Subject: Robot vacuum and mop for next year's range

Hello,

We supply floor-care machines to a large household appliance group. They want a robot that vacuums and mops in one pass, and we expect to build 100,000 a year. They reopen the price every autumn. We need a factory cost of at most €115 in the first year, with room to take out 3% a year after that.

It will work in ordinary homes, on hard floors and short carpet, among hair and chair legs. It has to pass between legs 400 mm apart, turn round there, and get under furniture with 110 mm of clearance. People carry it upstairs, so keep it under 4.5 kg. It should cross door sills up to 18 mm, move at 0.25 m/s or more, find its way in the dark, stop when it touches something, and never drive down a stair.

The group's normal cleaning cycle averages 37 W, and one charge must last two hours of it. Stay with 14.4 V, like their other cordless cleaners. Suction is 5,000 Pa at the fan. It should hold 250 ml of dirt and 240 ml of water, and stay under 70 dB(A). Owners must be able to empty the dirt without turning the robot over, and to clear wound hair without tools.

It must park on the dock that we already make. The dock gives 20 V through two sprung pads, 80 mm apart, on a line 53 mm behind the robot's nose. They press up against flat contacts about 9 mm above the floor. Household safety to IEC 60335-2-2 applies.

We are a plastics moulding and assembly firm. Our toolroom can't build a mould with more than four side actions, and final assembly is by hand at benches.

Please send us a concept with its weak points named.

Regards,
Purchasing and Product Planning

---

## What the rooms ask in numbers

- **Energy:** 37 W for 2 h is 74 Wh.
- **Sill:** I plan for 3.9 kg, or 38 N. If the two drive wheels carry it all over an 18 mm edge, each 70 mm tyre lifts 19.1 N at a lever of √(35² − 17²) = 30.6 mm. That is 0.58 N m per wheel.
- **Speed:** 0.25 m/s on a 70 mm tyre is 68 rpm.
- **Blow:** ½ × 3.9 kg × (0.29 m/s)² = 0.16 J into the bumper.

## A body that turns inside its own circle

| Choice | Taken | Alternative, and why it loses |
|---|---|---|
| Outline | Round, 350 mm, wheels on the diameter | A square front may only be 283 mm wide if its corners are to turn within 400 mm |
| Finding the way | Lidar turret, with a front camera | A camera alone needs light. The turret rises 18 mm above the deck, but still ends at 97 mm |
| Fan | Behind the filter | Ahead of the bin, all dirt would pass an impeller at 30,000 rpm |
| Water | Flat tank, low at the rear | A tank beside the bin would stand above the floor that carries the electrics, where a leak does harm |
| Wheel motor | On the arm's pivot | On the axle, its 36 mm would reach inward to x = 70 mm, into the roller's room, which ends at 89 mm |

From front to rear come the caster, battery, roller, bin and fan. The main board lies over the battery, and the tank under the fan.

## The wheel arm is the gearbox

A brushed motor gives 17.5 mN m at its current limit. At 70% efficiency the sill needs a ratio of at least 48. At 4,500 rpm the speed allows at most 66. Three spur stages, 44/12 × 48/12 × 50/13, give 56.4. That makes 0.69 N m at the wheel and 0.29 m/s.

The stages fill an arm of 60.2 mm from pivot to axle, so the gear case is also the suspension. A swing of 27° drops the wheel 27 mm. At peak the last mesh carries 0.69 / 0.020 = 35 N on 6 mm of face, about 24 MPa in the acetal pinion's teeth.

The axle runs in two sintered bushes. The inner one takes 19.1 × 23/16 = 27 N from the wheel's load, or 0.6 MPa. A tension spring pulls the arm's horn with 17 N, which gives 17 × 31.5/60.2 = 8.9 N at the tyre. I estimate that 3 to 5 N of weight is left on the cloth; this is to be tested.

Grip is the doubtful point at a sill. The edge asks for a friction of 30.6/17 = 1.8, which a smooth tyre won't give. The tread therefore has notches 2 mm deep that can hook the edge.

## A roller that follows the floor

The roller unit hinges 52 mm behind the roller. It sinks 2.3 mm and rises 5 mm, riding on two skids. Its motor turns it at 9,000/6.72 = 1,340 rpm.

A 60 × 15 mm throat leads up at 45° through a soft rubber bellows into the bin. The air then passes the filter, duct and fan, and leaves past a foam lining through rear slots. The fan hangs in rubber mounts, for the noise limit.

The bin lifts straight up under a hinged lid, so the robot stays on its wheels.

## Water under the rear floor

The tank covers about 170 cm² and is 14.8 mm deep inside, so it holds about 250 ml. A peristaltic pump drips the water into a gutter with four outlets over the cloth. The wiping plate clips to the tank, and both slide out rearward.

The cloth has no lift. That saves a drive, but the robot must keep off carpet while the cloth is fitted. An ultrasonic sensor finds the carpet.

## Touch, stairs and low furniture

The bumper slides 4 mm, and also swivels on a tongue at its nose. A blow ahead trips both switches after about 1.5 mm; one at a flank trips the near switch. Solid stops take the blow, so the switches don't.

The turret's guard slides 1.6 mm and trips a switch after 1 mm, before the robot wedges itself under a cupboard. Four infrared sensors look for stairs. The front pair looks down 21 mm ahead of the caster's foot.

## Materials, and what their moulds ask

| Pieces | Material | Process | What it asks of the shape |
|---|---|---|---|
| Chassis, covers, deck, lid, tank | ABS | Injection moulding | Draft, and windows under catches so that most need no slide |
| Bumper, strip, turret guard | PC-ABS, for knocks | Injection moulding | Two slides in the bumper, four in the guard |
| Gear cases, wheel hubs | Acetal | Injection moulding | Bush and pin seats open along the axis |
| Gears | Acetal against PA6 in every mesh | Injection moulding, pin gate | Cored webs and even walls |
| Tyres, roller sleeve, side brush | TPU | Moulded over hub, core and tufts | Keys on the hub; four blades, so four jaws |
| Bellows, tank plug | EPDM, silicone | Compression moulding | Beads and folds that strip off |
| Gaskets, cloth | Foam, fabric | Die cutting | Flat outlines |
| Dock contacts | Brass, nickel plated | Stamping | One strip, three bends |
| Springs | Stainless steel | Coiling | Plain hooks or closed ends |

The cost aim decides for brushed drive motors and for gearboxes that we mould ourselves. Both arms share one lid and one set of gears, and the roller drive uses the same first gear.

Motors, fan, pump, lidar, camera, sensors, bushes, bearing and battery are bought. Eight 18650 cells of 3.3 Ah give 14.4 V × 6.6 Ah = 95 Wh. Four would last only 1.3 hours.

## Leads

Every unit has its own plug on the main board, with one core to a pole. The wheel leads leave near the arm's pivot, so the swing hardly pulls them. The battery lead has a loop, and is plugged in outside the pocket. The leads of lidar and keys have slack to lift the upper shell.

## Bench order and owner's care

1. Sensors, switches, side brush motor, caster and wheel arms go into the chassis.
2. It is turned over for contacts, roller unit, battery and bottom cover.
3. Upright again, it takes duct, fan, pump, camera and board.
4. The upper frame follows with lidar and keys already fitted, then bin, lid and deck.
5. Bumper, side brush and tank come last.

The roller's guard unsnaps and the roller tilts out. The caster wheel pulls out by hand. So does the side brush: a 3.2 mm hole in its soft hub snaps over a 3.6 mm knob on the shaft. Stretching the hole by an eighth takes about 30 MPa × 0.125/1.5 = 2.5 MPa. The knob's slope is 0.5 mm high, so it offers π × 3.3 × 0.5 = 5.2 mm². With friction, I estimate a pull of 2.5 × 5.2 × 1.1 = 14 N. The battery lies behind the bottom cover, which eight screws hold; tank and side brush come off first.

## Check against the brief

| Target | Verdict |
|---|---|
| 400 mm gap, 110 mm clearance | Met: 350 and 97 mm. The side brush reaches 48 mm further, but its bristles bend |
| 4.5 kg | Not shown yet: 3.9 kg is planned, or 4.2 kg with 0.34 kg of water and dirt. That leaves under a tenth, so the masses of all pieces must be summed before release, and a sample weighed |
| 18 mm sill | Missed for square edges above 14.5 mm, which hit the bumper's strip. Strip, chassis floor, stair sensors, bottom cover and caster ramp must start above 18 mm at the nose; the bumper's guides have to be worked out anew. The model below has none of the changes that this table still leaves open, and the nose must be redrawn before its release. At 18 mm the loaded robot asks 20.8 N × 30.6 mm = 0.64 N m of the 0.69 N m, which rests on an assumed efficiency; torque and grip are to be tested |
| 0.25 m/s | Met: 0.29 m/s |
| 2 h at 37 W, 14.4 V | Voltage met. Run time to be tested: 95/37 = 2.57 h on paper. Cells of 2.6 Ah would give 75/37 = 2.02 h, with no reserve for ageing. Those of 3.3 Ah have a higher price, but after a fifth is lost, 14.4 × 6.6 × 0.8 = 76 Wh are still left on paper, barely more than the 74 Wh needed, so aged cells must be tested too |
| 5,000 Pa at the fan | Met by the fan's rating; the floor gets less |
| 250 ml of dirt | Met: about 300 ml ahead of the filter |
| 240 ml of water | Met narrowly: about 252 ml, less some 5 ml for baffles, hood and lip |
| Hard floors and short carpet | Partly missed: carpet can only be cleaned with the wiping unit taken off. Is that acceptable to you? If not, the wiping plate needs a motor lift, whose room and price are to be worked out |
| Works in the dark | Lidar needs no light; to be tested |
| Stops at touch and stairs | To be tested, above all the stopping distance. Bumper and stair sensors cover the front and flanks only, so the robot may reverse only over floor that it has just crossed |
| 70 dB(A) | To be tested |
| Emptied upright | Met: the bin lifts out upward, with the robot on its wheels |
| Hair cleared without tools | Met for roller and caster, and on paper for the side brush: it pulls off its shaft with about 14 N, where a screw would ask for a tool; its hold is to be tested. Missed for the drive wheels' axles, which are reached only with the arm out. Wheels that pull off by hand would need new arms and housings: may a workshop clear them? |
| Dock | Met: contacts 80 mm apart, 53 mm behind the nose, 8.9 mm up |
| IEC 60335-2-2 | To be tested; the pack has a protection board, and a fuse follows it on the main board |
| Four side actions | Met: four at most |
| €115, less 3% a year | Not costed. Brushed motors, shared arm parts and mostly two-plate moulds serve it. Bought parts, mouldings, tools and hand assembly must be priced at 100,000 a year before release, and the yearly 3% found among them |

design.py (build123d, millimetres) builds the pieces and their assembly, and ends with product, the parts list, where each made piece names the folder of its shop programs. Its other words: bodies: what moves as one, the first standing still; joins: how the copies of a body hold; joints: a tree, each at 0 in the pose drawn; stops: copies that meet at the end of a range; couples: gears, screws, belts and cables; followers: pushed along until they touch; rolls: how it runs on the floor; springs: their two ends; cables: drawn only; order: each copy with the way it comes from, and how far; show: about six seconds of the product at work; along: threaded on before the wire is fixed; bends: pressed aside as the other moves; limbs: a latch, tab or flap that bends as part of its piece; yearly: how many are made in a year; spec: the ratings, loads, sizes and flows of such a product; drives: what moves each axis; tools: tool points with their payload. Part 1 of 4:

FILE: design.py
"""Round robot vacuum and mop, 350 x 97. It drives toward -y; its left side is +x."""
import math

from build123d import *


# ---- Mouldings and screws
WALL = 2.8
DRAFT = 0.7
PILOT, CLEAR, BOSS = 2.3, 3.2, 6  # for 2.9 thread-forming screws
SMALL_PILOT, SMALL_CLEAR, SMALL_BOSS = 1.7, 2.4, 4.6  # for 2.2 thread-forming screws
HOOK_T, HOOK_W, BARB = 1.5, 8, 0.7
LEAD_IN = 0.4  # chamfer at the mouth of a bore, and on what enters it
SPIGOT, SPIGOT_L = 5.2, 1.2  # under a screw boss, to locate its piece
PRESS, SNUG = 0.1, 0.02  # of steel in mouldings: where the fit alone holds it, and where it is shut in

# ---- Outside
BODY_R = 175
SKIN_R = 174.5  # bumper and rear wall at their foot
SKIN_T, SHOULDER_Z, RIM_Z, LEAN, REAR_RIM_R = 3, 58, 76.5, 2.7, 166.2
STRIP_Z = (14.5, 24.6)
FLANGE_R = 163  # inner edge of the bumper's top flange and of its strip
BUMPER_END_Y, BUMPER_TRAVEL = 17, 4
REAR_WALL_Y = BUMPER_END_Y + BUMPER_TRAVEL + 1
DECK_R, DECK_Z, DECK_UNDER, DECK_EDGE_Z = 162.5, 79, 76, 75.3
SEAM_Y, SEAM_R, SEAM_GAP = -12, 68, 0.6
TURRET = (0, -69)
TURRET_R, TURRET_TOP, WELL_R, DISC_D = 40.9, 96.9, 42.6, 76
SCAN_Z, POST_W = (82.5, 89.7), 5.5
BUTTONS = [(x, -66) for x in (-63.5, 63.5)]
RING_D, BUTTON_D, BUTTON_TRAVEL = 25.4, 19, 0.4
RECESS_R = 166.4  # where the front recess opens to the inside
BEZEL_AT = (0, -146, 47.8)
BEZEL_W, BEZEL_H, BEZEL_DEPTH, BEZEL_END_DEPTH = 139, 32.6, 18.3, 7.6
WINDOW_W, WINDOW_H = 77.6, 27
OPTICS = [(-28.5, 6, 10), (-21.5, -1.4, 6), (0, 1.7, 15), (28, 6, 13)]  # laser, lamp, camera, laser: x, height, diameter
DOCK_EYES = [(x, -9.2) for x in (-26, 26)]
FLANK_WINDOW = (-20, 42.5, 27, 18)  # y, z, length, height
BRUSH = (-119, -92)
BRUSH_ARMS, BRUSH_R, BRUSH_ARM_R = (180, 300, 60), 73, 43

# ---- Chassis and frame
CHASSIS_R, CHASSIS_REAR_R = 166, 171.2
FLOOR_Z, FLOOR_TOP = 17, 20.2
BELLY_Z, BELLY_TOP, COVER_R, COVER_REAR_Y = 9.4, 12, 156, 58
FRAME_R, FRAME_Z, FRAME_TOP, FRAME_SEAT = 158, 71.6, 74, 1.2
FRAME_SCREWS = [(s * x, y) for x, y in ((70, -134), (152, 22), (93, 52), (100, 106)) for s in (-1, 1)]
COVER_SCREWS = [(-22, -116.5), (22, -116.5), (-40, -58), (5, -58), (-91, 39), (91, 39), (96, -20), (118, -92)]
COVER_PINS, COVER_PIN = [(-75, -58), (96, 5)], 3.4
DECK_PEGS = [(s * x, y) for x, y in ((44, -134), (112, -98), (146, -26)) for s in (-1, 1)]
LID_PADS = [(s * x, y) for x, y in ((40, 145), (125, 75)) for s in (-1, 1)]
VENT_X, VENT_Z = (52, 92), (40, 45, 50, 55, 60)
BATTERY_Y, BATTERY = -90, (135, 37, 37)
BATTERY_PLUG, BATTERY_PLUG_Z = (10, 13, 8), 24
POCKET_TOP = 51  # underside of the roofs over battery and roller
RIB_TOP, SKIRT_Z, PLATEAU = 58, (38, 64.6), 0.9
BOARD_X, BOARD_Y, BOARD_Z, BOARD_T = 81, (-128, -68.5), 55.2, 1.6
BOARD_SCREWS = [(s * x, y) for x, y in ((76.5, -73), (70, -119)) for s in (-1, 1)]
KEY_BOARD_Z, KEY_BOARD_PITCH, KEY_OPENING = 66, 24, 15  # the lamps light the button through the frame's opening
FALL_R, FALL_ANGLE, FALL_EAR = 154.5, 13, 16  # the front pair looks down 21 ahead of the caster's foot; the robot stops within 16
FALL_SENSORS = [(s * FALL_R * math.sin(math.radians(FALL_ANGLE)), -FALL_R * math.cos(math.radians(FALL_ANGLE)), s * (FALL_ANGLE - 90)) for s in (-1, 1)] + [(s * 152, -27, 0) for s in (-1, 1)]
HALL_SENSORS, HALL_EAR = [(-87.2, 62, 90), (-113, 65, -90)], 8  # for the bin and the wiping unit: x, y, turn
SENSOR_EAR_Z, SENSOR_TOP = 25.5, 27.5
SENSOR_EARS = [(x - ear * math.sin(math.radians(a)), y + ear * math.cos(math.radians(a))) for sensors, ear in ((FALL_SENSORS, FALL_EAR), (HALL_SENSORS, HALL_EAR)) for x, y, a in sensors]
AERIAL_AT, AERIAL = (39.5, -118), (35, 8, 0.3)
CARPET_SENSOR = (95, -93)
WALL_SENSOR_SCREWS = [(-156, -42), (-152, 2)]
CONTACTS = [(x, -122) for x in (-40, 40)]
CONTACT, CONTACT_Z, CONTACT_EAR, CONTACT_TAB = (16, 12, 0.5), BELLY_Z - 0.5, 12, (4.8, 10.2)  # the tab takes a 4.8 x 0.5 flat receptacle, IEC 61210
CONTACT_SCREWS = [(x + math.copysign(CONTACT_EAR, x), y) for x, y in CONTACTS]
CONTACT_TABS = [(x - math.copysign((CONTACT[0] - CONTACT[2]) / 2, x), y) for x, y in CONTACTS]
BEZEL_SCREWS = [(x, -139) for x in (-56, 56)]
CAMERA_SCREWS = [(x, -8) for x in (-13, 13)]
BRUSH_MOTOR = (-95, -93)
BRUSH_SCREWS = [(-82, -110), (-116, -109)]

# ---- Bumper guides, springs and switches
STRIP_SCREWS = [(s * x, y) for x, y in ((86, -144.7), (138, -96.4), (168, 9)) for s in (-1, 1)]
STRIP_PEGS, STRIP_PEG = [(x, -9) for x in (-160.5, 160.5)], (4, 8)
BUMPER_SPRING_X, BUMPER_SPRING_Y, BUMPER_SPRING_Z = 103, (-128, -110), FLOOR_TOP + 3.7
BUMPER_PIVOT_Y, TONGUE_W, BUMPER_TURN, BUMPER_FEET = -165.5, 4, 0.7, (149.7, -62)  # it swivels on a tongue at its nose, and so gives 2 at a flank
BUMPER_SWITCHES = [(x, -134.6, 27.5) for x in (-86, 86)]  # they trip after 1.5 of the bumper's travel, and have 1.7 left at its stops
SWITCH_HOLES = [(x, 7.3) for x in (-4.75, 4.75)]
SWITCH_TRAVEL, PLUNGER_L = 5, 6

# ---- The turret's guard slides back on the lidar's bosses and trips a switch
TURRET_TRAVEL, TURRET_LUG = 1.6, (-24, 44)
TURRET_SWITCH = (TURRET_LUG[0], TURRET[1] + TURRET_LUG[1] + 0.2 + PLUNGER_L, 62.6)
TURRET_SPRING_Y, TURRET_SPRING_Z = (-27, -17), 68.7

# ---- Lid hinges and lidar
HINGE_X, HINGE_Y, HINGE_W, HINGE_PIN, HINGE_PIN_L = 56, -20, 24, 5, 3
HINGE_Z, HINGE_PLATE_T = FRAME_TOP - HINGE_PIN / 2, 1.5
HINGE_SCREWS = [(s * HINGE_X + x, -17) for s in (-1, 1) for x in (-18.5, 18.5)]
LID_OPEN = 90  # 4 degrees past the lid's dead centre, so it stays up
LID_MAGNET, MAGNET, MAGNET_Z, MAGNET_GAP = (0, 146), (6, 2), 73.6, 0.5  # the pair holds the shut lid with about 4 N
GRIP_X, GRIP_Y, GRIP_Z = 22, 155, 67.5  # finger scoop under the lid's rear edge
LIDAR_EAR_R, LIDAR_EAR_Z, LIDAR_EAR_T = 48, 64, 1.6
LIDAR_SCREWS = [(TURRET[0] + LIDAR_EAR_R * math.cos(math.radians(a)), TURRET[1] + LIDAR_EAR_R * math.sin(math.radians(a))) for a in (45, 135, 225, 315)]

# ---- Gears: module, teeth, profile shift
MOTOR_PINION, FIRST_WHEEL = (0.5, 12, 0.3), (0.5, 44, -0.3)
FIRST_PINION, SECOND_WHEEL = (0.7, 12, 0.3), (0.7, 48, -0.3)
SECOND_PINION, OUTPUT_WHEEL = (0.8, 13, 0.3), (0.8, 50, -0.3)
IDLER, ROLLER_WHEEL = (0.7, 28, -0.3), (0.7, 22, 0.3)
CASE_T, CASE_DEPTH, CASE_TOP = 2, 14, 16
LOW_MESH, HIGH_MESH = (2.5, 8.5), (9, 13.4)  # the two layers of teeth in a gear case
MOTOR_SCREW_PITCH, MOTOR_BOSS = 17, 6.4
BUSH, BUSH_LIP = (8, 11, 6), 1  # a bush is pressed home on its lip


def centres(a, b):
    return a[0] * (a[1] + b[1]) / 2


# ---- Wheel modules
TYRE_D, TYRE_W, RIM_D, TREAD_BLOCKS = 70, 18, 60, 20
AXLE_Z, ARM_X, ARM_DROP = TYRE_D / 2, 125, 27
PIN_1 = centres(MOTOR_PINION, FIRST_WHEEL)
PIN_2 = PIN_1 + centres(FIRST_PINION, SECOND_WHEEL)
ARM_L = PIN_2 + centres(SECOND_PINION, OUTPUT_WHEEL)
ARM_R = (16, 24)  # round the pivot, round the axle
ARM_SCREWS = [(x, s * y) for x, y in ((19, 15), (ARM_L + 20.5, 14.5)) for s in (-1, 1)]
HORN_L, HORN_W, SPRING_X, SPRING_POST_Y = 31.5, 10, 133, 32
HORN_T, HORN_FOOT, HORN_TIP = 3, 10, 35
JOURNAL_D, TRUNNION_D, HUB_Z = 28.6, 8, -BUSH[2] - BUSH_LIP - 0.3
HOUSING_X, HOUSING_Y, HOUSING_TOP, HOUSING_T = (102.5, 146), (-79.5, 40.5), 62, 2.1
HOUSING_SCREWS = [(110, 43), (138, 43), (148.5, -49)]
DROP_SWITCH = (115, -40, HOUSING_TOP)
WHEEL_RATIO = FIRST_WHEEL[1] / MOTOR_PINION[1] * SECOND_WHEEL[1] / FIRST_PINION[1] * OUTPUT_WHEEL[1] / SECOND_PINION[1]

# ---- Caster
CASTER, CASTER_D, CASTER_TRAIL, CASTER_WELL_R = (0, -136), 22, 7, 21.3
CASTER_RAMP = ((-22, 16.8), (-1.5, 3.8))  # y and z of its ends: 32 degrees, from above the bumper's foot down to the wheel
CHEEK_X, STEM_FOOT = (7.9, 10.4), 23.3
CASTER_ROOF, CASTER_WALL, CASTER_SOCKET_TOP = 29, 2.3, 41

# ---- Roller unit
ROLLER_Y, ROLLER_Z, ROLLER_D = -17, 19.5, 39.6  # its blades reach 0.3 into the floor, and bend
ROLLER_X = (-91, 66)
TUNNEL_X = (-96, 70)
TUNNEL_FRONT, TUNNEL_REAR, TUNNEL_ROOF, TUNNEL_RIM = 23.3, 27.5, 25, 12
FLOAT_Y, FLOAT_Z, FLOAT_ANGLE, FLOAT_ARMS = 35, 14.5, 5.5, (-62, 36)
FLOAT_DROP, SKIDS = 2.5, (-93, 66.7)  # the unit rides on its guard's skids, and can sink 2.3 or rise 5
ROLLER_MOTOR = (-33.5, 19.5)  # from the roller's axis: rearward, upward
IDLER_ANGLE, ROLLER_BUSH_Z = 128, -1.6
ROLLER_CASE_SCREWS = [(x, FLOAT_Z - ROLLER_Z) for x in (-27.5, 31.5)]
GUARD_Z, GUARD_HOOKS, GUARD_CATCH_Z, GUARD_BARS = 4.6, (-80, 12), 23, (-38, 13)
GUARD_HOOK_L, GUARD_RAMP, GUARD_BAR = GUARD_CATCH_Z - TUNNEL_RIM + 2, 0.5, (4, 2.8)
DOGS, DOG_PLAY, ROLLER_TILT = (1.9, 3.8, 48), (0.5, 24), 10  # root, tip and angle of the three dogs; the roller tilts in their play to come out
ROLLER_TWIST, ROLLER_BLADES = 80, 4
BAR_PLAY = (2.5, 0.8)  # of the guard's bars in the blades' notches; the first takes the end float of roller and guard
HOOD_X, HOOD_FRONT = (-99.5, 89), -45
# The throat runs up and back at 45 degrees; these faces are measured along it from the roller's axis.
SLOPE_TUNNEL, SLOPE_HOOD, SLOPE_BAY, SLOPE_BIN, THROAT_SHIFT = 25, 32, 34.3, 36.5, 2.2
THROAT_W, THROAT_H, BELLOWS_PRESS = 60, 15, 2.4
ROLLER_RATIO = FIRST_WHEEL[1] / MOTOR_PINION[1] * ROLLER_WHEEL[1] / FIRST_PINION[1]

# ---- Air path
BAY_X, BAY_Y, BAY_T = 80.5, (-0.5, 72), 3.2
BIN_X, BIN_Y, BIN_TOP, BIN_RIM, BIN_T = 76, (1.3, 70.8), 70, 1, 2
FOAM, FOAM_GAP = 3, 2  # gaskets are squeezed by a third
BIN_LID_Z, BIN_CATCH_Z = BIN_TOP + FOAM_GAP, BIN_TOP - 11
BIN_HOOK_L, BIN_LEDGE = BIN_LID_Z - BIN_CATCH_Z, 2
BIN_LATCH_X, BIN_LATCH_Y, BIN_LATCH_Z, BIN_NOSE = (78.3, 80.2), (45, 66), (62, 67.6), 0.9
BIN_MAGNET = (-73.3, HALL_SENSORS[0][1] - 1, 25.4)
FILTER, FILTER_Z = (124, 9, 34), 33
FILTER_Y = BIN_Y[1] - BIN_T - 0.25 - FOAM_GAP  # its clean face
FLAP, FLAP_ROOT, FLAP_OPEN = (66, 20, 0.5), -11.2, 60
AIR_WINDOW = (116, 22, 50)  # width, height, middle
REAR_DECK_Z, REAR_DECK_TOP, RECESS_X = 31.5, 34, 131
DUCT_Y, DUCT_X, DUCT_Z, DUCT_TOP = 73.2, 66, REAR_DECK_TOP + 1, 44
DUCT_SCREWS = [(x, 80) for x in (-68.5, 68.5)]
FAN, FAN_R, FAN_Z, FAN_INLET = (0, 124), 36, 46, 24
FAN_SCREWS, FAN_EAR_Z = [(-42, 124), (42, 124), (20, 160.5)], 52
EXHAUST_Y = 133
SPEAKER = (68, 135)
SPEAKER_SCREWS = [(SPEAKER[0] + x, SPEAKER[1] - 12.5) for x in (-12, 12)]

# ---- Water and wiping
TANK_X, TANK_Y, TANK_Z, TANK_TOP = 125, 80, 26.8, 28.8
RAIL_END_Y, CLIP_X, CLIP_Y = 101, 126.3, 108
TANK_GUIDES = [(s * x, y) for x, y in ((30, 166), (112, 124)) for s in (-1, 1)]  # ribs over the tank: x, rear end
TANK_GRIP = (14, 134)
FILL_HOLE = (70, 128)
LATCH_W, LATCH_Y, LATCH_CATCH, LATCH_PAD_Z = 20, (136, 160), 1.3, 18  # the tank's latch: its root and its catch
COUPLING, PROBE_Z = (103, 66), 15
SUMP_Z, PICKUP, PICKUP_T, PICKUP_GAP = BELLY_Z + 1.8, (10.6, 9), 1.4, 1.2  # the pick-up's width and reach, its wall, and its gap over the sump
PUMP = (68, 102)
PUMP_SCREWS = [(PUMP[0] + x, PUMP[1]) for x in (-22, 22)]
PAD_Y, PAD_R, CLOTH_Z, PLATE_Z, PLATE_TOP = 60, 172, -0.3, 2.7, 5.9  # the cloth's pile is pressed in by 0.3
PLATE_RAMP, PLATE_BARB, LUG_TOP = (48, BELLY_Z - 0.2), 1.2, 14
MOP_MAGNET, MOP_MAGNET_Z = (HALL_SENSORS[1][0] + 3, HALL_SENSORS[1][1]), 14.3  # off the sensor's middle, so that its field crosses the chip
HOOK_TAPES, HOOK_TAPE, TAPE_SINK = [(-70, 69), (70, 69), (0, 148)], (110, 12, 1.2), 1
CLOTH_Y = PAD_Y + 0.7
DRIP_X, GUTTER_PITCH, WET_PITCH = -10, 7, 60

# ---- Plugs on the main board: x, y, turn, pitch, poles
VH, PH, GH, SH = 3.96, 2, 1.25, 1  # JST series
PLUGS = {"battery": (66.5, -107, 90, VH, 3), "left wheel": (75.5, -86.5, 270, PH, 5), "right wheel": (-75.5, -86.5, 270, PH, 5), "side brush": (-75.5, -100.3, 270, PH, 2),
         "left drop": (66.5, -93, 0, GH, 2), "right drop": (-66.5, -93, 0, GH, 2), "left keys": (53, -93, 270, GH, 4), "right keys": (-53, -93, 90, GH, 4),
         "carpet": (54.4, -102.5, 270, SH, 3), "left side": (47.8, -102.5, 270, GH, 3), "wall": (-75.5, -110, 270, GH, 3), "right side": (-68, -110, 270, GH, 3),
         "fan": (-61.5, -73.8, 180, PH, 6), "roller": (-47.5, -73.8, 180, PH, 2), "mop": (-38.3, -72, 180, GH, 3), "bin": (-29.7, -72, 180, GH, 3), "turret": (-21.7, -72, 180, GH, 2),
         "lidar": (-13, -72, 180, GH, 4), "speaker": (15.5, -72, 180, GH, 2), "pump": (23, -72, 180, SH, 2), "camera": (0, -123.5, 180, GH, 8), "dock": (16, -123.5, 180, PH, 2),
         "left front": (52.8, -123.5, 180, GH, 3), "right front": (-52.8, -123.5, 180, GH, 3), "left bumper": (61, -123.5, 180, GH, 2), "right bumper": (-61, -123.5, 180, GH, 2)}
COMPUTER = (26, -89.5)
KEY_PLUG_Y = -7.3

SUBTRACT, INTERSECT = Mode.SUBTRACT, Mode.INTERSECT
FAR = 200


# ======== Sketches and features that many pieces share

def rect(x0, x1, y0, y1, r=0):
    with BuildSketch() as s:
        with Locations(((x0 + x1) / 2, (y0 + y1) / 2)):
            RectangleRounded(abs(x1 - x0), abs(y1 - y0), r) if r else Rectangle(abs(x1 - x0), abs(y1 - y0))
    return s.sketch


def rects(points, w, h, r=0):
    with BuildSketch() as s:
        with Locations(*points):
            RectangleRounded(w, h, r) if r else Rectangle(w, h)
    return s.sketch


def discs(points, d):
    with BuildSketch() as s:
        with Locations(*points):
            Circle(d / 2)
    return s.sketch


def outline(*points):
    """A closed outline through (x, y) corners; a point (x, y, "arc") lies on an arc between its neighbours."""
    loop, edges, k = [*points, points[0]], [], 0
    while k < len(points):
        arc = len(loop[k + 1]) == 3
        edges.append(Edge.make_three_point_arc(loop[k], loop[k + 1][:2], loop[k + 2]) if arc else Edge.make_line(loop[k], loop[k + 1]))
        k += 1 + arc
    with BuildSketch() as s:
        add(Face(Wire(edges)))
    return s.sketch


def polar(r, angle, about=(0, 0)):
    return about[0] + r * math.cos(math.radians(angle)), about[1] + r * math.sin(math.radians(angle))


def spun(point, turn):
    return Pos(*point) * Rot(0, 0, turn)


def hull(*circles):
    """The outline of a belt laid anticlockwise round circles (x, y, r)."""
    pairs = zip(circles, circles[1:] + circles[:1])
    normals = [math.degrees(math.atan2(b[1] - a[1], b[0] - a[0]) - math.acos((a[2] - b[2]) / math.dist(a[:2], b[:2]))) for a, b in pairs]
    points = []
    for k, (x, y, r) in enumerate(circles):
        start, sweep = normals[k - 1], (normals[k] - normals[k - 1]) % 360
        points += [polar(r, start, (x, y)), (*polar(r, start + sweep / 2, (x, y)), "arc"), polar(r, start + sweep, (x, y))]
    return outline(*points)


def segment(r, y0, x=FAR):
    """What lies behind y0 and within x of a circle about the robot's centre."""
    with BuildSketch() as s:
        Circle(r)
        add(rect(-x, x, y0, FAR), mode=INTERSECT)
    return s.sketch


def drafted(sketch, z0, z1, angle=DRAFT):
    """The sketch at z0, extruded to z1, and narrowing on the way."""
    way = (0, 0, math.copysign(1, z1 - z0))
    solids = []
    for face in sketch.faces():
        with BuildPart() as p:
            extrude(Pos(0, 0, z0) * face, abs(z1 - z0), dir=way)
            if angle:
                draft([f for f in p.faces() if abs(f.normal_at().Z) < 0.5], Plane((0, 0, z0), z_dir=way), angle)
        solids += p.solids()
    return solids


def pad(sketch, z0, z1, angle=DRAFT):
    add(drafted(sketch, z0, z1, angle))


def pocket(sketch, z0, z1, angle=DRAFT):
    add(drafted(sketch, z0, z1, angle), mode=SUBTRACT)


def holes(points, d, z0, z1):
    pocket(discs(points, d), z0, z1, 0)


def bosses(points, z0, z1, d=BOSS, pilot=PILOT):
    """Screw bosses from a wall at z0 to their seat at z1, cored down to the wall."""
    pad(discs(points, d + abs(z1 - z0) / 50), z0, z1, 0.6)
    pocket(discs(points, pilot + 0.05), z1, z0, 0.55)


def towers(points, z0, z1, under):
    """Tall screw bosses, cored from the wall's far side at `under`."""
    pad(discs(points, 7.6), z0, z1, 0.6)
    pocket(discs(points, 4), under, z1 - 11.5, 0.6)
    holes(points, PILOT, z1, z1 - 10)


def turned(*points, at=(0, 0)):
    """A body of revolution about an upright axis, from its (r, z) outline."""
    with BuildPart() as p:
        revolve(Plane.XZ * outline(*points), Axis.Z)
    return p.part.moved(Location(at)) if any(at) else p.part


def lead_ins(points, d, z, way, size=LEAD_IN):
    """Chamfers the mouths, at z, of bores that run up (way 1) or down (-1) from there."""
    end = z + way * (size + 0.1)
    add([turned((0, z), (d / 2 + size, z), (d / 2 - 0.1, end), (0, end), at=point) for point in points], mode=SUBTRACT)


def tips(points, d, z, way, size=LEAD_IN):
    """Chamfers the ends, at z, of pins that run up (way 1) or down (-1) from there."""
    add([turned((d / 2 - size, z), (d / 2 + 0.2, z), (d / 2 + 0.2, z + way * (size + 0.2)), at=point) for point in points], mode=SUBTRACT)


def spigots(points, z):
    pad(discs(points, SPIGOT), z, z - SPIGOT_L, 0)
    tips(points, SPIGOT, z - SPIGOT_L, 1)


def spigot_seats(points, z):
    holes(points, SPIGOT + 0.2, z, z - SPIGOT_L)
    lead_ins(points, SPIGOT + 0.2, z, -1, 0.3)


def across(sketch, x0, x1):
    """A (y, z) outline drawn out along x."""
    with BuildPart() as p:
        extrude(Plane.YZ.offset(x0) * sketch, x1 - x0, dir=(1, 0, 0))
    return p.part


def common(a, b):
    with BuildPart() as p:
        add(a)
        add(b, mode=INTERSECT)
    return p.part


def hook_window(length, behind=0.0):
    """The room under a snap arm's barb, and the window in the wall below it."""
    return drafted(rect(-HOOK_W / 2 - 0.04, HOOK_W / 2 + 0.04, -behind - (length + 4) / 100, 1.5), -4, length + behind / 2, 0.57)[0]


def hooks(places, length, ramp=0.0, barb=BARB):
    """Snap arms that stand on z = 0 behind y = 0. The barb points to +y and catches at z = length; with a ramp it can be pulled off."""
    lean = length / 100
    side = outline((-lean, 0), (0, length), (barb, length + ramp), (barb, length + ramp / 2 + 0.6), (-0.5, length + 2.5), (0.3 - HOOK_T, length + 2.5), (-HOOK_T - lean, 0))
    arm = common(across(side, -HOOK_W, HOOK_W), drafted(rect(-HOOK_W / 2, HOOK_W / 2, -4, 4), 0, length + 3, 0.57))
    add([place * arm for place in places])
    add([place * hook_window(length) for place in places], mode=SUBTRACT)


def teeth(module, count, shift):
    """Involute spur teeth, 20 degrees, thinned by 0.08 module for backlash; one tooth points along +x."""
    pitch, pressure = module * count / 2, math.radians(20)
    base, tip, root = pitch * math.cos(pressure), pitch + module * (1 + shift), pitch - module * (1.25 - shift)
    involute = lambda a: math.tan(a) - a
    half = lambda r: math.degrees((math.pi / 2 + 2 * shift * math.tan(pressure) - 0.08) / count + involute(pressure) - involute(math.acos(base / max(r, base))))
    low = max(base, root)
    mid, points = 0.6 * low + 0.4 * tip, []
    for k in range(count):
        at = lambda r, side: polar(r, 360 * k / count + side * half(r))
        flanks = [at(low, -1), (*at(mid, -1), "arc"), at(tip, -1), at(tip, 1), (*at(mid, 1), "arc"), at(low, 1)]
        points += [at(root, -1), *flanks, at(root, 1)] if root < base else flanks
    return outline(*points)


def meshed(turn, at, gear, other_at, other):
    """How far the other gear is turned when it meshes with one that is turned by `turn`."""
    way = math.degrees(math.atan2(other_at[1] - at[1], other_at[0] - at[0]))
    return way + 180 + 180 / other[1] - (turn - way) * gear[1] / other[1]


def flats(d, across_flats):
    with BuildSketch() as s:
        Circle(d / 2)
        Rectangle(d + 1, across_flats, mode=INTERSECT)
    return s.sketch


def sector(r, angle, middle=0):
    return outline((0, 0), polar(r, middle - angle / 2), (*polar(r, middle), "arc"), polar(r, middle + angle / 2))


def slope(distance):
    """y + z of the 45 degree face at that distance along the throat."""
    return ROLLER_Y + ROLLER_Z + distance * math.sqrt(2)


def throat(distance):
    """(y, z) of the throat's middle in that face."""
    return ROLLER_Y + (distance + THROAT_SHIFT) / math.sqrt(2), ROLLER_Z + (distance - THROAT_SHIFT) / math.sqrt(2)


def throat_hole(distance, grow=0):
    y, z = throat(distance)
    half = (THROAT_H / 2 + grow) / math.sqrt(2)
    pocket(rect(-THROAT_W / 2 - grow, THROAT_W / 2 + grow, y - half, y + half, 3), z - 14, z + 12)


# ======== Skin

def deck_form(inset=0.0):
    """Deck and lid as one round plate, solid below."""
    r, z = DECK_R - inset, DECK_Z - inset
    return turned((0, z), (r - 12, z), (r - 6.5, z - 0.36, "arc"), (r - 1, z - 1.3), (r - 0.3, z - 1.7, "arc"), (r, z - 2.4), (r, DECK_EDGE_Z), (0, DECK_EDGE_Z))


def top_plate():
    with BuildPart() as p:
        add(deck_form())
        add(turned((0, DECK_UNDER), (DECK_R - 10, DECK_UNDER), (DECK_R - 2.5, DECK_EDGE_Z + 0.4), (DECK_R - 2, DECK_EDGE_Z), (0, DECK_EDGE_Z)), mode=SUBTRACT)
    return p.part


def seam(grow=0.0):
    """The front deck's side of the seam, which bows round the turret."""
    with BuildSketch() as s:
        add(rect(-FAR, FAR, -FAR, SEAM_Y + grow))
        add(discs([TURRET], 2 * (SEAM_R + grow)))
        fillet([v for v in s.vertices() if abs(v.X) < SEAM_R], 50 - grow)
    return s.sketch


def make_deck():
    with BuildPart() as p:
        add(top_plate())
        add(drafted(seam(), 70, 85, 0), mode=INTERSECT)
        # Raised lip round the turret's well
        add(turned((WELL_R, DECK_Z), (WELL_R, 80.7), (WELL_R + 0.3, 81.3, "arc"), (WELL_R + 1, 81.5), (WELL_R + 1.8, 81.3), (WELL_R + 4.5, 79.8, "arc"), (WELL_R + 8, DECK_Z), at=TURRET))
        add(turned((0, DECK_UNDER), (WELL_R + 6, DECK_UNDER), (WELL_R + 2, 78.3), (WELL_R, 78.3), (WELL_R, 82), (0, 82), at=TURRET), mode=SUBTRACT)
        holes(BUTTONS, RING_D + 0.3, DECK_UNDER, DECK_Z + 1)
        # Room for the hinge plates' screws, and pegs that are pressed into the frame's rubber sockets
        holes(HINGE_SCREWS, 5.4, DECK_UNDER, DECK_UNDER + HINGE_PLATE_T)
        pad(discs(DECK_PEGS, 8), DECK_UNDER, FRAME_TOP + 1.4, 0)
        pad(discs(DECK_PEGS, 5.3), FRAME_TOP + 1.4, 68.5, 0.6)
        pocket(discs(DECK_PEGS, 2.6), 68.5, DECK_UNDER, 0.6)
    return p.part


def make_lid():
    with BuildPart() as p:
        add(top_plate())
        pocket(seam(SEAM_GAP), DECK_Z, 75, -38)  # bevelled to swing over the deck's edge
        # Rest pads, ribs that locate the hinges, and the magnet's seat
        pad(rects(LID_PADS, 8, 1.4), DECK_UNDER, FRAME_TOP + PLATEAU, 0)
        pad(rects([(s * HINGE_X + side * (HINGE_W / 2 + 0.8), -4) for s in (-1, 1) for side in (-1, 1)], 1.4, 6), DECK_UNDER, DECK_UNDER - 1.5, 0)
        pad(rects([(s * HINGE_X, -0.2) for s in (-1, 1)], 16, 1.4), DECK_UNDER, DECK_UNDER - 1.5, 0)
        pad(discs([LID_MAGNET], MAGNET[0] + 3), DECK_UNDER, MAGNET_Z, 0)
        holes([LID_MAGNET], MAGNET[0] + 0.1, MAGNET_Z, MAGNET_Z + MAGNET[1])
    return p.part


def make_lid_hinge():
    """Goose neck about the origin, x toward the lid's rear, y up. Its spoke hangs down, and meets the hinge plate when the lid is open.
    A push of 15 N on the open lid tips the robot; the neck then bears 18 MPa"""
    inner, outer, pin, back, under = 11.4, 15.8, HINGE_PIN / 2, 2.7, DECK_UNDER - HINGE_Z
    leg = lambda r, x: math.sqrt(r**2 - x**2)
    with BuildPart() as p:
        side = outline((pin, 0), (0, pin, "arc"), polar(pin, 170), (-back, -2), (-back, 3 - outer), (0, -outer), (*polar(outer, -45), "arc"), (outer, 0),
                       (-1 - HINGE_Y, under - 2.6), (-1 - HINGE_Y, under), (leg(inner, under), under), (*polar(inner, -30), "arc"), (pin, -leg(inner, pin)))
        for way in (-1, 1):
            pad(side, 0, way * HINGE_W / 2)
            pad(discs([(0, 0)], HINGE_PIN - 0.3), way * HINGE_W / 2, way * (HINGE_W / 2 + HINGE_PIN_L))
    return p.part


def make_hinge_plate():
    """Keeps a hinge's pins in their grooves, and stops the open lid"""
    with BuildPart() as p:
        extrude(rect(-22, 22, -13, 7, 2), HINGE_PLATE_T)
        holes([(x - HINGE_X, 0) for x, _ in HINGE_SCREWS[2:]], SMALL_CLEAR, 0, HINGE_PLATE_T)
    return p.part


def skin_form(foot, inset=0.0):
    """The bumper's outside, solid within: upright to the shoulder, leaning in to a narrow rim, then a groove round the deck."""
    r, top = SKIN_R - inset, RIM_Z - inset
    return turned((0, foot), (r, foot), (r - 0.35, SHOULDER_Z), (r - 0.4 - LEAN / 4, (SHOULDER_Z + top) / 2, "arc"), (r - 0.4 - LEAN, top - 0.6),
                  (r - 0.8 - LEAN, top - 0.15, "arc"), (r - 1.4 - LEAN, top), (168.6 + inset, top), (167 + inset, FRAME_TOP - inset), (0, FRAME_TOP - inset))


def skin_room(foot, grow=0.0):
    r = SKIN_R - SKIN_T + grow
    return turned((0, foot), (r + (STRIP_Z[1] - foot) / 100, foot), (r - 0.35, SHOULDER_Z), (r - 0.7, 64, "arc"), (r - 1.6, 70), (r - 3.2, FRAME_Z), (0, FRAME_Z))


def rear_form(inset=0.0, top=FRAME_TOP):
    """The rear wall, solid within: its round shoulder tucks in under the lid."""
    r, foot = SKIN_R - inset, STRIP_Z[0]
    return turned((0, foot), (r + 0.1, foot), (r - 0.35, SHOULDER_Z), (r - 2.6 + inset / 10, 66 - inset / 3, "arc"), (REAR_RIM_R - inset / 2.5, top), (0, top))


def recess(grow=0.0):
    """The funnel round the bezel: a sill that slopes down to the front, and splayed ends."""
    low, high = 159, 178
    sill = lambda r: 30.8 - (r - RECESS_R) * 0.54 - grow * 1.1
    end = lambda y: 70.4 - (y + 150.8) * 0.7 + grow * 1.2
    top = 69.6 + 6 * grow
    with BuildPart() as p:
        add(turned((low, sill(low)), (high, sill(high)), (high, top + 0.6), (low, top)))
        add(drafted(outline((-end(-185), -185), (end(-185), -185), (end(-130), -130), (-end(-130), -130)), 100, 0, DRAFT * bool(grow)), mode=INTERSECT)
        corners = [e for e in p.edges() if abs(math.hypot(e.position_at(0).X, e.position_at(0).Y) - math.hypot(e.position_at(1).X, e.position_at(1).Y)) > 10]
        fillet([e for e in corners if not grow or e.center().Z < 45], 7 + grow)
    return p.part


def flank(grow, x0, x1, angle):
    """The wall sensor's window, drawn from outside at x0 inward to x1."""
    y, z, length, height = FLANK_WINDOW
    return [Plane.YZ * s for s in drafted(rects([(y, z)], length + 2 * grow, height + 2 * grow, 5 + grow), x0, x1, angle)]


def make_bumper():
    foot, (foot_x, foot_y) = STRIP_Z[1] + 0.2, BUMPER_FEET
    with BuildPart() as p:
        add(skin_form(foot))
        add(skin_room(foot), mode=SUBTRACT)
        holes([(0, 0)], 2 * FLANGE_R, FRAME_Z, FRAME_TOP)
        pocket(rect(-FAR, FAR, BUMPER_END_Y - 0.6, 2 * FAR), foot, 80)
        add(common(recess(2.2), turned((RECESS_R, foot), (SKIN_R - 1.5, foot), (SKIN_R - 2, 62), (SKIN_R - 4, FRAME_Z + 1), (RECESS_R - 0.5, FRAME_Z + 1))))
        add(recess(), mode=SUBTRACT)
        add(flank(0.8, -176, -168, 25) + flank(-1, -176, -168, 0), mode=SUBTRACT)
        # Columns for the strip's inserts, spring seats, and feet that slide on the chassis
        inside = turned((0, FLOOR_TOP), (171.6, FLOOR_TOP), (171.6, foot), (SKIN_R - 1.5, foot), (SKIN_R - 2, 62), (SKIN_R - 4, FRAME_Z + 1), (0, FRAME_Z + 1))
        ribs = [drafted(hull((x, y, 3.8), (1.04 * x, 1.04 * y, 3.8)), FRAME_Z + 1, foot, 0.55)[0] for x, y in STRIP_SCREWS]
        for s in (-1, 1):
            x, y = s * BUMPER_SPRING_X, BUMPER_SPRING_Y[0]
            with BuildSketch(mode=Mode.PRIVATE) as tee:
                add([rect(x - 4.3, x + 4.3, y - 1.9, y + 0.5), rect(x - 1.2, x + 1.2, y - 14, y)])
            ribs += drafted(tee.sketch, FRAME_Z + 1, FLOOR_TOP + 0.1, 0.55) + drafted(rect(s * foot_x, s * 176, foot_y - 1.2, foot_y + 1.2), FRAME_Z + 1, FLOOR_TOP + 0.1, 0.55)
        add([common(rib, inside) for rib in ribs])
        holes(STRIP_SCREWS, 4, foot, foot + 4.5)
        pocket(discs(STRIP_SCREWS, 4), foot + 4.5, FRAME_Z, 0.55)
        lead_ins(STRIP_SCREWS, 4, foot, 1, 0.3)
    return p.part


def strip_form(inset=0.0):
    r, (foot, top) = BODY_R - inset, STRIP_Z
    return turned((0, foot + inset), (r - 3.2, foot + inset), (r - 1.1, foot + 1.3 + inset, "arc"), (r - 0.2, foot + 4), (r, top - 1.2), (r - 0.5, top), (0, top))


def make_bumper_strip():
    foot, top = STRIP_Z
    with BuildPart() as p:
        add(strip_form())
        add(turned((0, foot), (FLANGE_R, foot), (FLANGE_R, FLOOR_Z - 0.2), (171, FLOOR_Z - 0.2), (172.4, 18.5), (172.6, top), (0, top)), mode=SUBTRACT)
        pocket(rect(-FAR, FAR, BUMPER_END_Y - 0.3, 2 * FAR), top, foot - 1)
        # Screw cups and pegs, which end the bumper's travel, and the tongue that it swivels on
        pad(discs(STRIP_SCREWS, 9.4), foot, top + 0.2)
        pocket(discs(STRIP_SCREWS, 6.3), foot, top - 1.8)
        holes(STRIP_SCREWS, CLEAR, foot, top + 1)
        pad(rects([(x + math.copysign(2, x), y) for x, y in STRIP_PEGS], 9, STRIP_PEG[1] + 4, 2), foot, FLOOR_Z - 0.2, 0)
        pad(rects(STRIP_PEGS, *STRIP_PEG, 1.5), FLOOR_Z - 0.2, FLOOR_TOP + 0.2, 0)
        pad(rect(-TONGUE_W / 2, TONGUE_W / 2, -173.5, BUMPER_PIVOT_Y + 1.6, 1), FLOOR_Z - 0.2, FLOOR_TOP + 0.2, 1)
    return p.part


FLANK_PANE = Plane((-math.sqrt((SKIN_R - SKIN_T - 1.4) ** 2 - FLANK_WINDOW[0] ** 2), *FLANK_WINDOW[:2]), x_dir=(0, 0, 1), z_dir=(-SKIN_R, FLANK_WINDOW[0], 0)).location


def make_flank_window():
    """Curved to the bumper's inside, and raised into its opening; z points outward."""
    with BuildPart() as p:
        pad(rects([(0, 0)], FLANK_WINDOW[3] + 3, FLANK_WINDOW[2] + 3, 6), -3, 3, 0)
        add(FLANK_PANE.inverse() * skin_room(20), mode=INTERSECT)
        add(FLANK_PANE.inverse() * common(flank(-1.1, -176, -168, 0)[0], skin_room(20, 1.7)))
        add(FLANK_PANE.inverse() * skin_room(20, -1.2), mode=SUBTRACT)
    return p.part


def bezel_form(inset=0.0):
    """x across, y up, z forward."""
    w, flat, d = BEZEL_W / 2, WINDOW_W / 2 + 1.5, BEZEL_DEPTH - inset
    with BuildPart() as p:
        pad(rects([(0, 0)], BEZEL_W - 2 * inset, BEZEL_H - 2 * inset, 7 - inset), 0, d)
        front = outline((-w - 1, -1), (w + 1, -1), (w + 1, BEZEL_END_DEPTH - inset - 0.4), (flat, d), (-flat, d), (-w - 1, BEZEL_END_DEPTH - inset - 0.4))
        extrude(Plane.XZ * front, 20, both=True, mode=INTERSECT)
    return p.part


def bezel_pockets(grow=0.0):
    """The V pocket at each end of the window."""
    pockets = []
    for s in (-1, 1):
        with BuildPart() as p:
            loft([Pos(0, 0, BEZEL_DEPTH + 0.5) * rect(s * (41 - grow), s * (55.5 + grow), -14 - grow, 13.8 + grow), Pos(0, 0, 7 - grow) * rect(s * (45.7 - grow), s * (46.7 + grow), -9.5 - grow, 12.8 + grow)])
        pockets.append(p.part)
    return pockets


def make_bezel():
    with BuildPart() as p:
        add(bezel_form())
        with BuildPart(mode=SUBTRACT):
            add(bezel_form(1.9))
            pocket(rects([(0, 0)], WINDOW_W + 2, BEZEL_H), BEZEL_DEPTH, BEZEL_DEPTH - 3, 0)
            add(bezel_pockets(1.7), mode=SUBTRACT)
        add(bezel_pockets(), mode=SUBTRACT)
        pocket(rects([(0, 0)], WINDOW_W + 0.2, WINDOW_H + 0.2, 1), BEZEL_DEPTH, BEZEL_DEPTH - 1.2, 0)
        for x, y, d in OPTICS:
            holes([(x, y)], d, BEZEL_DEPTH, BEZEL_DEPTH - 3.1)
        holes(DOCK_EYES, 3, BEZEL_DEPTH, BEZEL_DEPTH - 3.1)
        # Camera bosses, and slotted feet
        bosses(CAMERA_SCREWS, BEZEL_DEPTH - 3, 8, SMALL_BOSS, SMALL_PILOT)
        foot = -BEZEL_H / 2
        pad(rects([(x, foot + 0.95) for x, _ in BEZEL_SCREWS], 10, 1.9), 0, -11, 0.5)
        pocket(rects([(x, foot) for x, _ in BEZEL_SCREWS], CLEAR + 0.1, 8), -12, BEZEL_AT[1] - BEZEL_SCREWS[0][1] + CLEAR / 2, 0.5)
    return p.part


def make_front_window():
    with BuildPart() as p:
        extrude(rects([(0, 0)], WINDOW_W, WINDOW_H, 1), 1.2)
    return p.part


def make_turret_guard():
    """Its windows face x and y; it is fitted turned by 45 degrees, so that one post stands ahead."""
    foot, r = LIDAR_EAR_Z + 2, TURRET_R
    with BuildPart() as p:
        add(turned((r, foot), (r - 0.3, TURRET_TOP - 1.5), (r - 1.1, TURRET_TOP - 0.5, "arc"), (DISC_D / 2 + 0.1, TURRET_TOP), (DISC_D / 2 + 0.1, TURRET_TOP - 0.5), (0, TURRET_TOP - 0.5),
                   (0, TURRET_TOP - 2.7), (r - 3.7, TURRET_TOP - 2.7), (r - 2.7, TURRET_TOP - 3.7), (r - 2.3, foot)))
        width = 2 * (r - 0.2) * math.sin(math.radians(45) - POST_W / 2 / r)
        window = Plane.YZ * drafted(rects([(0, sum(SCAN_Z) / 2)], width + 0.3, SCAN_Z[1] - SCAN_Z[0] + 0.1, 1), r, 27, 0.6)[0]
        with PolarLocations(0, 4):
            add(window, mode=SUBTRACT)
        # Slotted ears that slide on the frame's bosses, the spring's seat, and the bevelled lug for the switch
        ahead, (lug_x, lug_y) = Rot(0, 0, -45), TURRET_LUG
        for x, y in [polar(LIDAR_EAR_R, a) for a in (45, 135, 225, 315)]:
            pad(ahead * (hull((x, y - TURRET_TRAVEL / 2, 6.3), (0.8 * x, 0.8 * y, 5.5)) - discs([(0, 0)], 2 * r - 3)), foot, foot + 2, 0)
            pocket(ahead * hull((x, y - 0.25, BOSS / 2 + 0.35), (x, y + 0.25 - TURRET_TRAVEL, BOSS / 2 + 0.35)), foot, foot + 2, 0)
        pad(ahead * rect(-2.6, 2.6, r - 1.5, TURRET_SPRING_Y[0] - TURRET[1]), foot, FRAME_Z - 0.4)
        add(ahead * across(outline((32.4, foot), (lug_y - 0.7, foot), (lug_y, foot + 0.7), (lug_y, foot + 3), (32.4, foot + 3)), lug_x - 1.2, lug_x + 1.2))
    return p.part


def make_cap_disc():
    with BuildPart() as p:
        extrude(discs([(0, 0)], DISC_D), 0.5)
    return p.part


def make_button_ring():
    r, bore = RING_D / 2, BUTTON_D / 2 + 0.25
    with BuildPart() as p:
        add(turned((r + 1.4, FRAME_TOP), (r + 1.4, DECK_UNDER), (r, DECK_UNDER), (r - 0.04, DECK_Z), (r - 0.4, DECK_Z + 0.4), (bore + 0.4, DECK_Z + 0.4), (bore + 0.04, DECK_Z),
                   (bore, DECK_UNDER + 0.2), (bore + 1.6, DECK_UNDER + 0.2), (bore + 1.6, FRAME_TOP)))
    return p.part


def make_button():
    r = BUTTON_D / 2
    with BuildPart() as p:
        add(turned((0, DECK_Z + 0.1), (r - 0.8, DECK_Z + 0.1), (r - 0.2, DECK_Z - 0.1, "arc"), (r, DECK_Z - 0.7), (r, DECK_UNDER + 0.2), (r + 1.3, DECK_UNDER + 0.2), (r + 1.3, DECK_UNDER - 1),
                   (r - 1.5, DECK_UNDER - 1), (r - 1.6, DECK_Z - 1.7), (1.25, DECK_Z - 1.7), (1.2, KEY_BOARD_Z + BOARD_T + 5), (0, KEY_BOARD_Z + BOARD_T + 5)))
    return p.part


def make_brush_hub():
    """Three soft arms that sweep down from the hub, each moulded round the root of its tuft; one points along +x."""
    with BuildPart() as p:
        add(turned((0, 14), (12, 14), (13, 13), (13, 9), (10.5, 6.8, "arc"), (6, 5), (3.2, 5), (3.1, 7.8), (0, 7.8)))
        side = outline((11, 13.5), (23, 13.5), (28, 12.6, "arc"), (33, 10.2), (38, 8, "arc"), (BRUSH_ARM_R + 0.5, 7), (BRUSH_ARM_R, 2.4), (36.5, 3.7, "arc"), (30.8, 6.4), (27, 8.3, "arc"), (23, 9), (11, 9))
        with BuildPart(mode=Mode.PRIVATE) as arm:
            extrude(Plane.XZ * side, 2.4, both=True)
            chamfer([e for e in arm.edges() if abs(e.position_at(0).X - e.position_at(1).X) > 2], 1)
            add(make_tuft(), mode=SUBTRACT)
        with PolarLocations(0, 3):
            add(arm.part)
        pocket(rects([(0, 0)], 6, 6), 14, 9.8, 0)
        add(turned((5.8, 14), (10.6, 14), (10.4, 10.5), (6, 9)), mode=SUBTRACT)
        holes([(0, 0)], 3.2, 7, 10)  # snaps over the shaft's knob
        pocket(rects([(0, 0)], 6, 6), 14 - LEAD_IN, 14, -45)
    return p.part


def make_tuft():
    """A bundle of bristles that spreads and flattens on the floor; its root is fused to a bead."""
    with BuildPart() as p:
        add(Plane((BRUSH_ARM_R + 1, 0, 4.55), z_dir=(-1, 0, 0.17)) * turned((0, 0), (1.1, 0), (1.1, 3.6), (1.45, 4), (1.45, 4.6), (1, 5), (0, 5)))
        sections = []
        for x, z, wide, high in ((BRUSH_ARM_R + 0.6, 4.6, 1.8, 1.7), (52, 3.2, 2, 1.7), (62, 2, 2.3, 1.6), (BRUSH_R, 1.2, 2.7, 1.5)):
            flutes = [polar(1 - 0.28 * (k % 2), 15 * k) for k in range(24)]
            sections.append(Plane.YZ.offset(x) * outline(*[(wide * u, z + high * v) for u, v in flutes]))
        loft(sections)
    return p.part


# ======== Chassis, frame and bottom cover

def hood_form(grow=0.0):
    """The room over the roller unit; its rear face is the bin bay's slope."""
    top, rear = POCKET_TOP + grow, slope(min(SLOPE_HOOD + grow, SLOPE_BAY))
    with BuildPart() as p:
        pad(rect(HOOD_X[0] - grow, HOOD_X[1] + grow, HOOD_FRONT - grow, 60, 2 + grow), FLOOR_Z, top)
        add(across(outline((-60, FLOOR_Z), (rear - FLOOR_Z, FLOOR_Z), (rear - top, top), (-60, top)), -FAR, FAR), mode=INTERSECT)
    return p.part


def battery_form(grow=0.0):
    return drafted(rects([(0, BATTERY_Y)], BATTERY[0] + 1.6 + 2 * grow, BATTERY[1] + 1.4 + 2 * grow, 2 + grow), FLOOR_Z, POCKET_TOP + grow)[0]


def caster_form(grow=0.0):
    return drafted(discs([CASTER], 2 * (CASTER_WELL_R + grow)), FLOOR_Z, CASTER_ROOF + grow)[0]


def recess_form(grow=0.0):
    """The room that the tank slides into."""
    return drafted(rect(-RECESS_X - grow, RECESS_X + grow, BAY_Y[1] + 2.5 - grow, FAR), FLOOR_Z, REAR_DECK_Z + grow)[0]

def saddle(x0, x1, d):
    """Closes the wheel housing's slot from below."""
    y, top = -ARM_L, AXLE_Z - d / 4
    with BuildPart() as p:
        pad(rect(x0, x1, y - d / 2 + 0.1, y + d / 2 - 0.1), FLOOR_TOP, top, 0.6)
        add(across(discs([(y, AXLE_Z)], d + 0.4), -FAR, FAR), mode=SUBTRACT)
    return p.part


def float_top():
    """(y, z) of the roller housing's highest point when it is fully raised."""
    y, z, a = ROLLER_Y - FLOAT_Y, ROLLER_Z + TUNNEL_ROOF - TUNNEL_FRONT - FLOAT_Z, math.radians(FLOAT_ANGLE)
    return FLOAT_Y + y * math.cos(a) + z * math.sin(a), FLOAT_Z + z * math.cos(a) - y * math.sin(a) + TUNNEL_FRONT


def mirrored(x0, x1, y0, y1, r=0):
    return Sketch() + [rect(x0, x1, y0, y1, r), rect(-x1, -x0, y0, y1, r)]
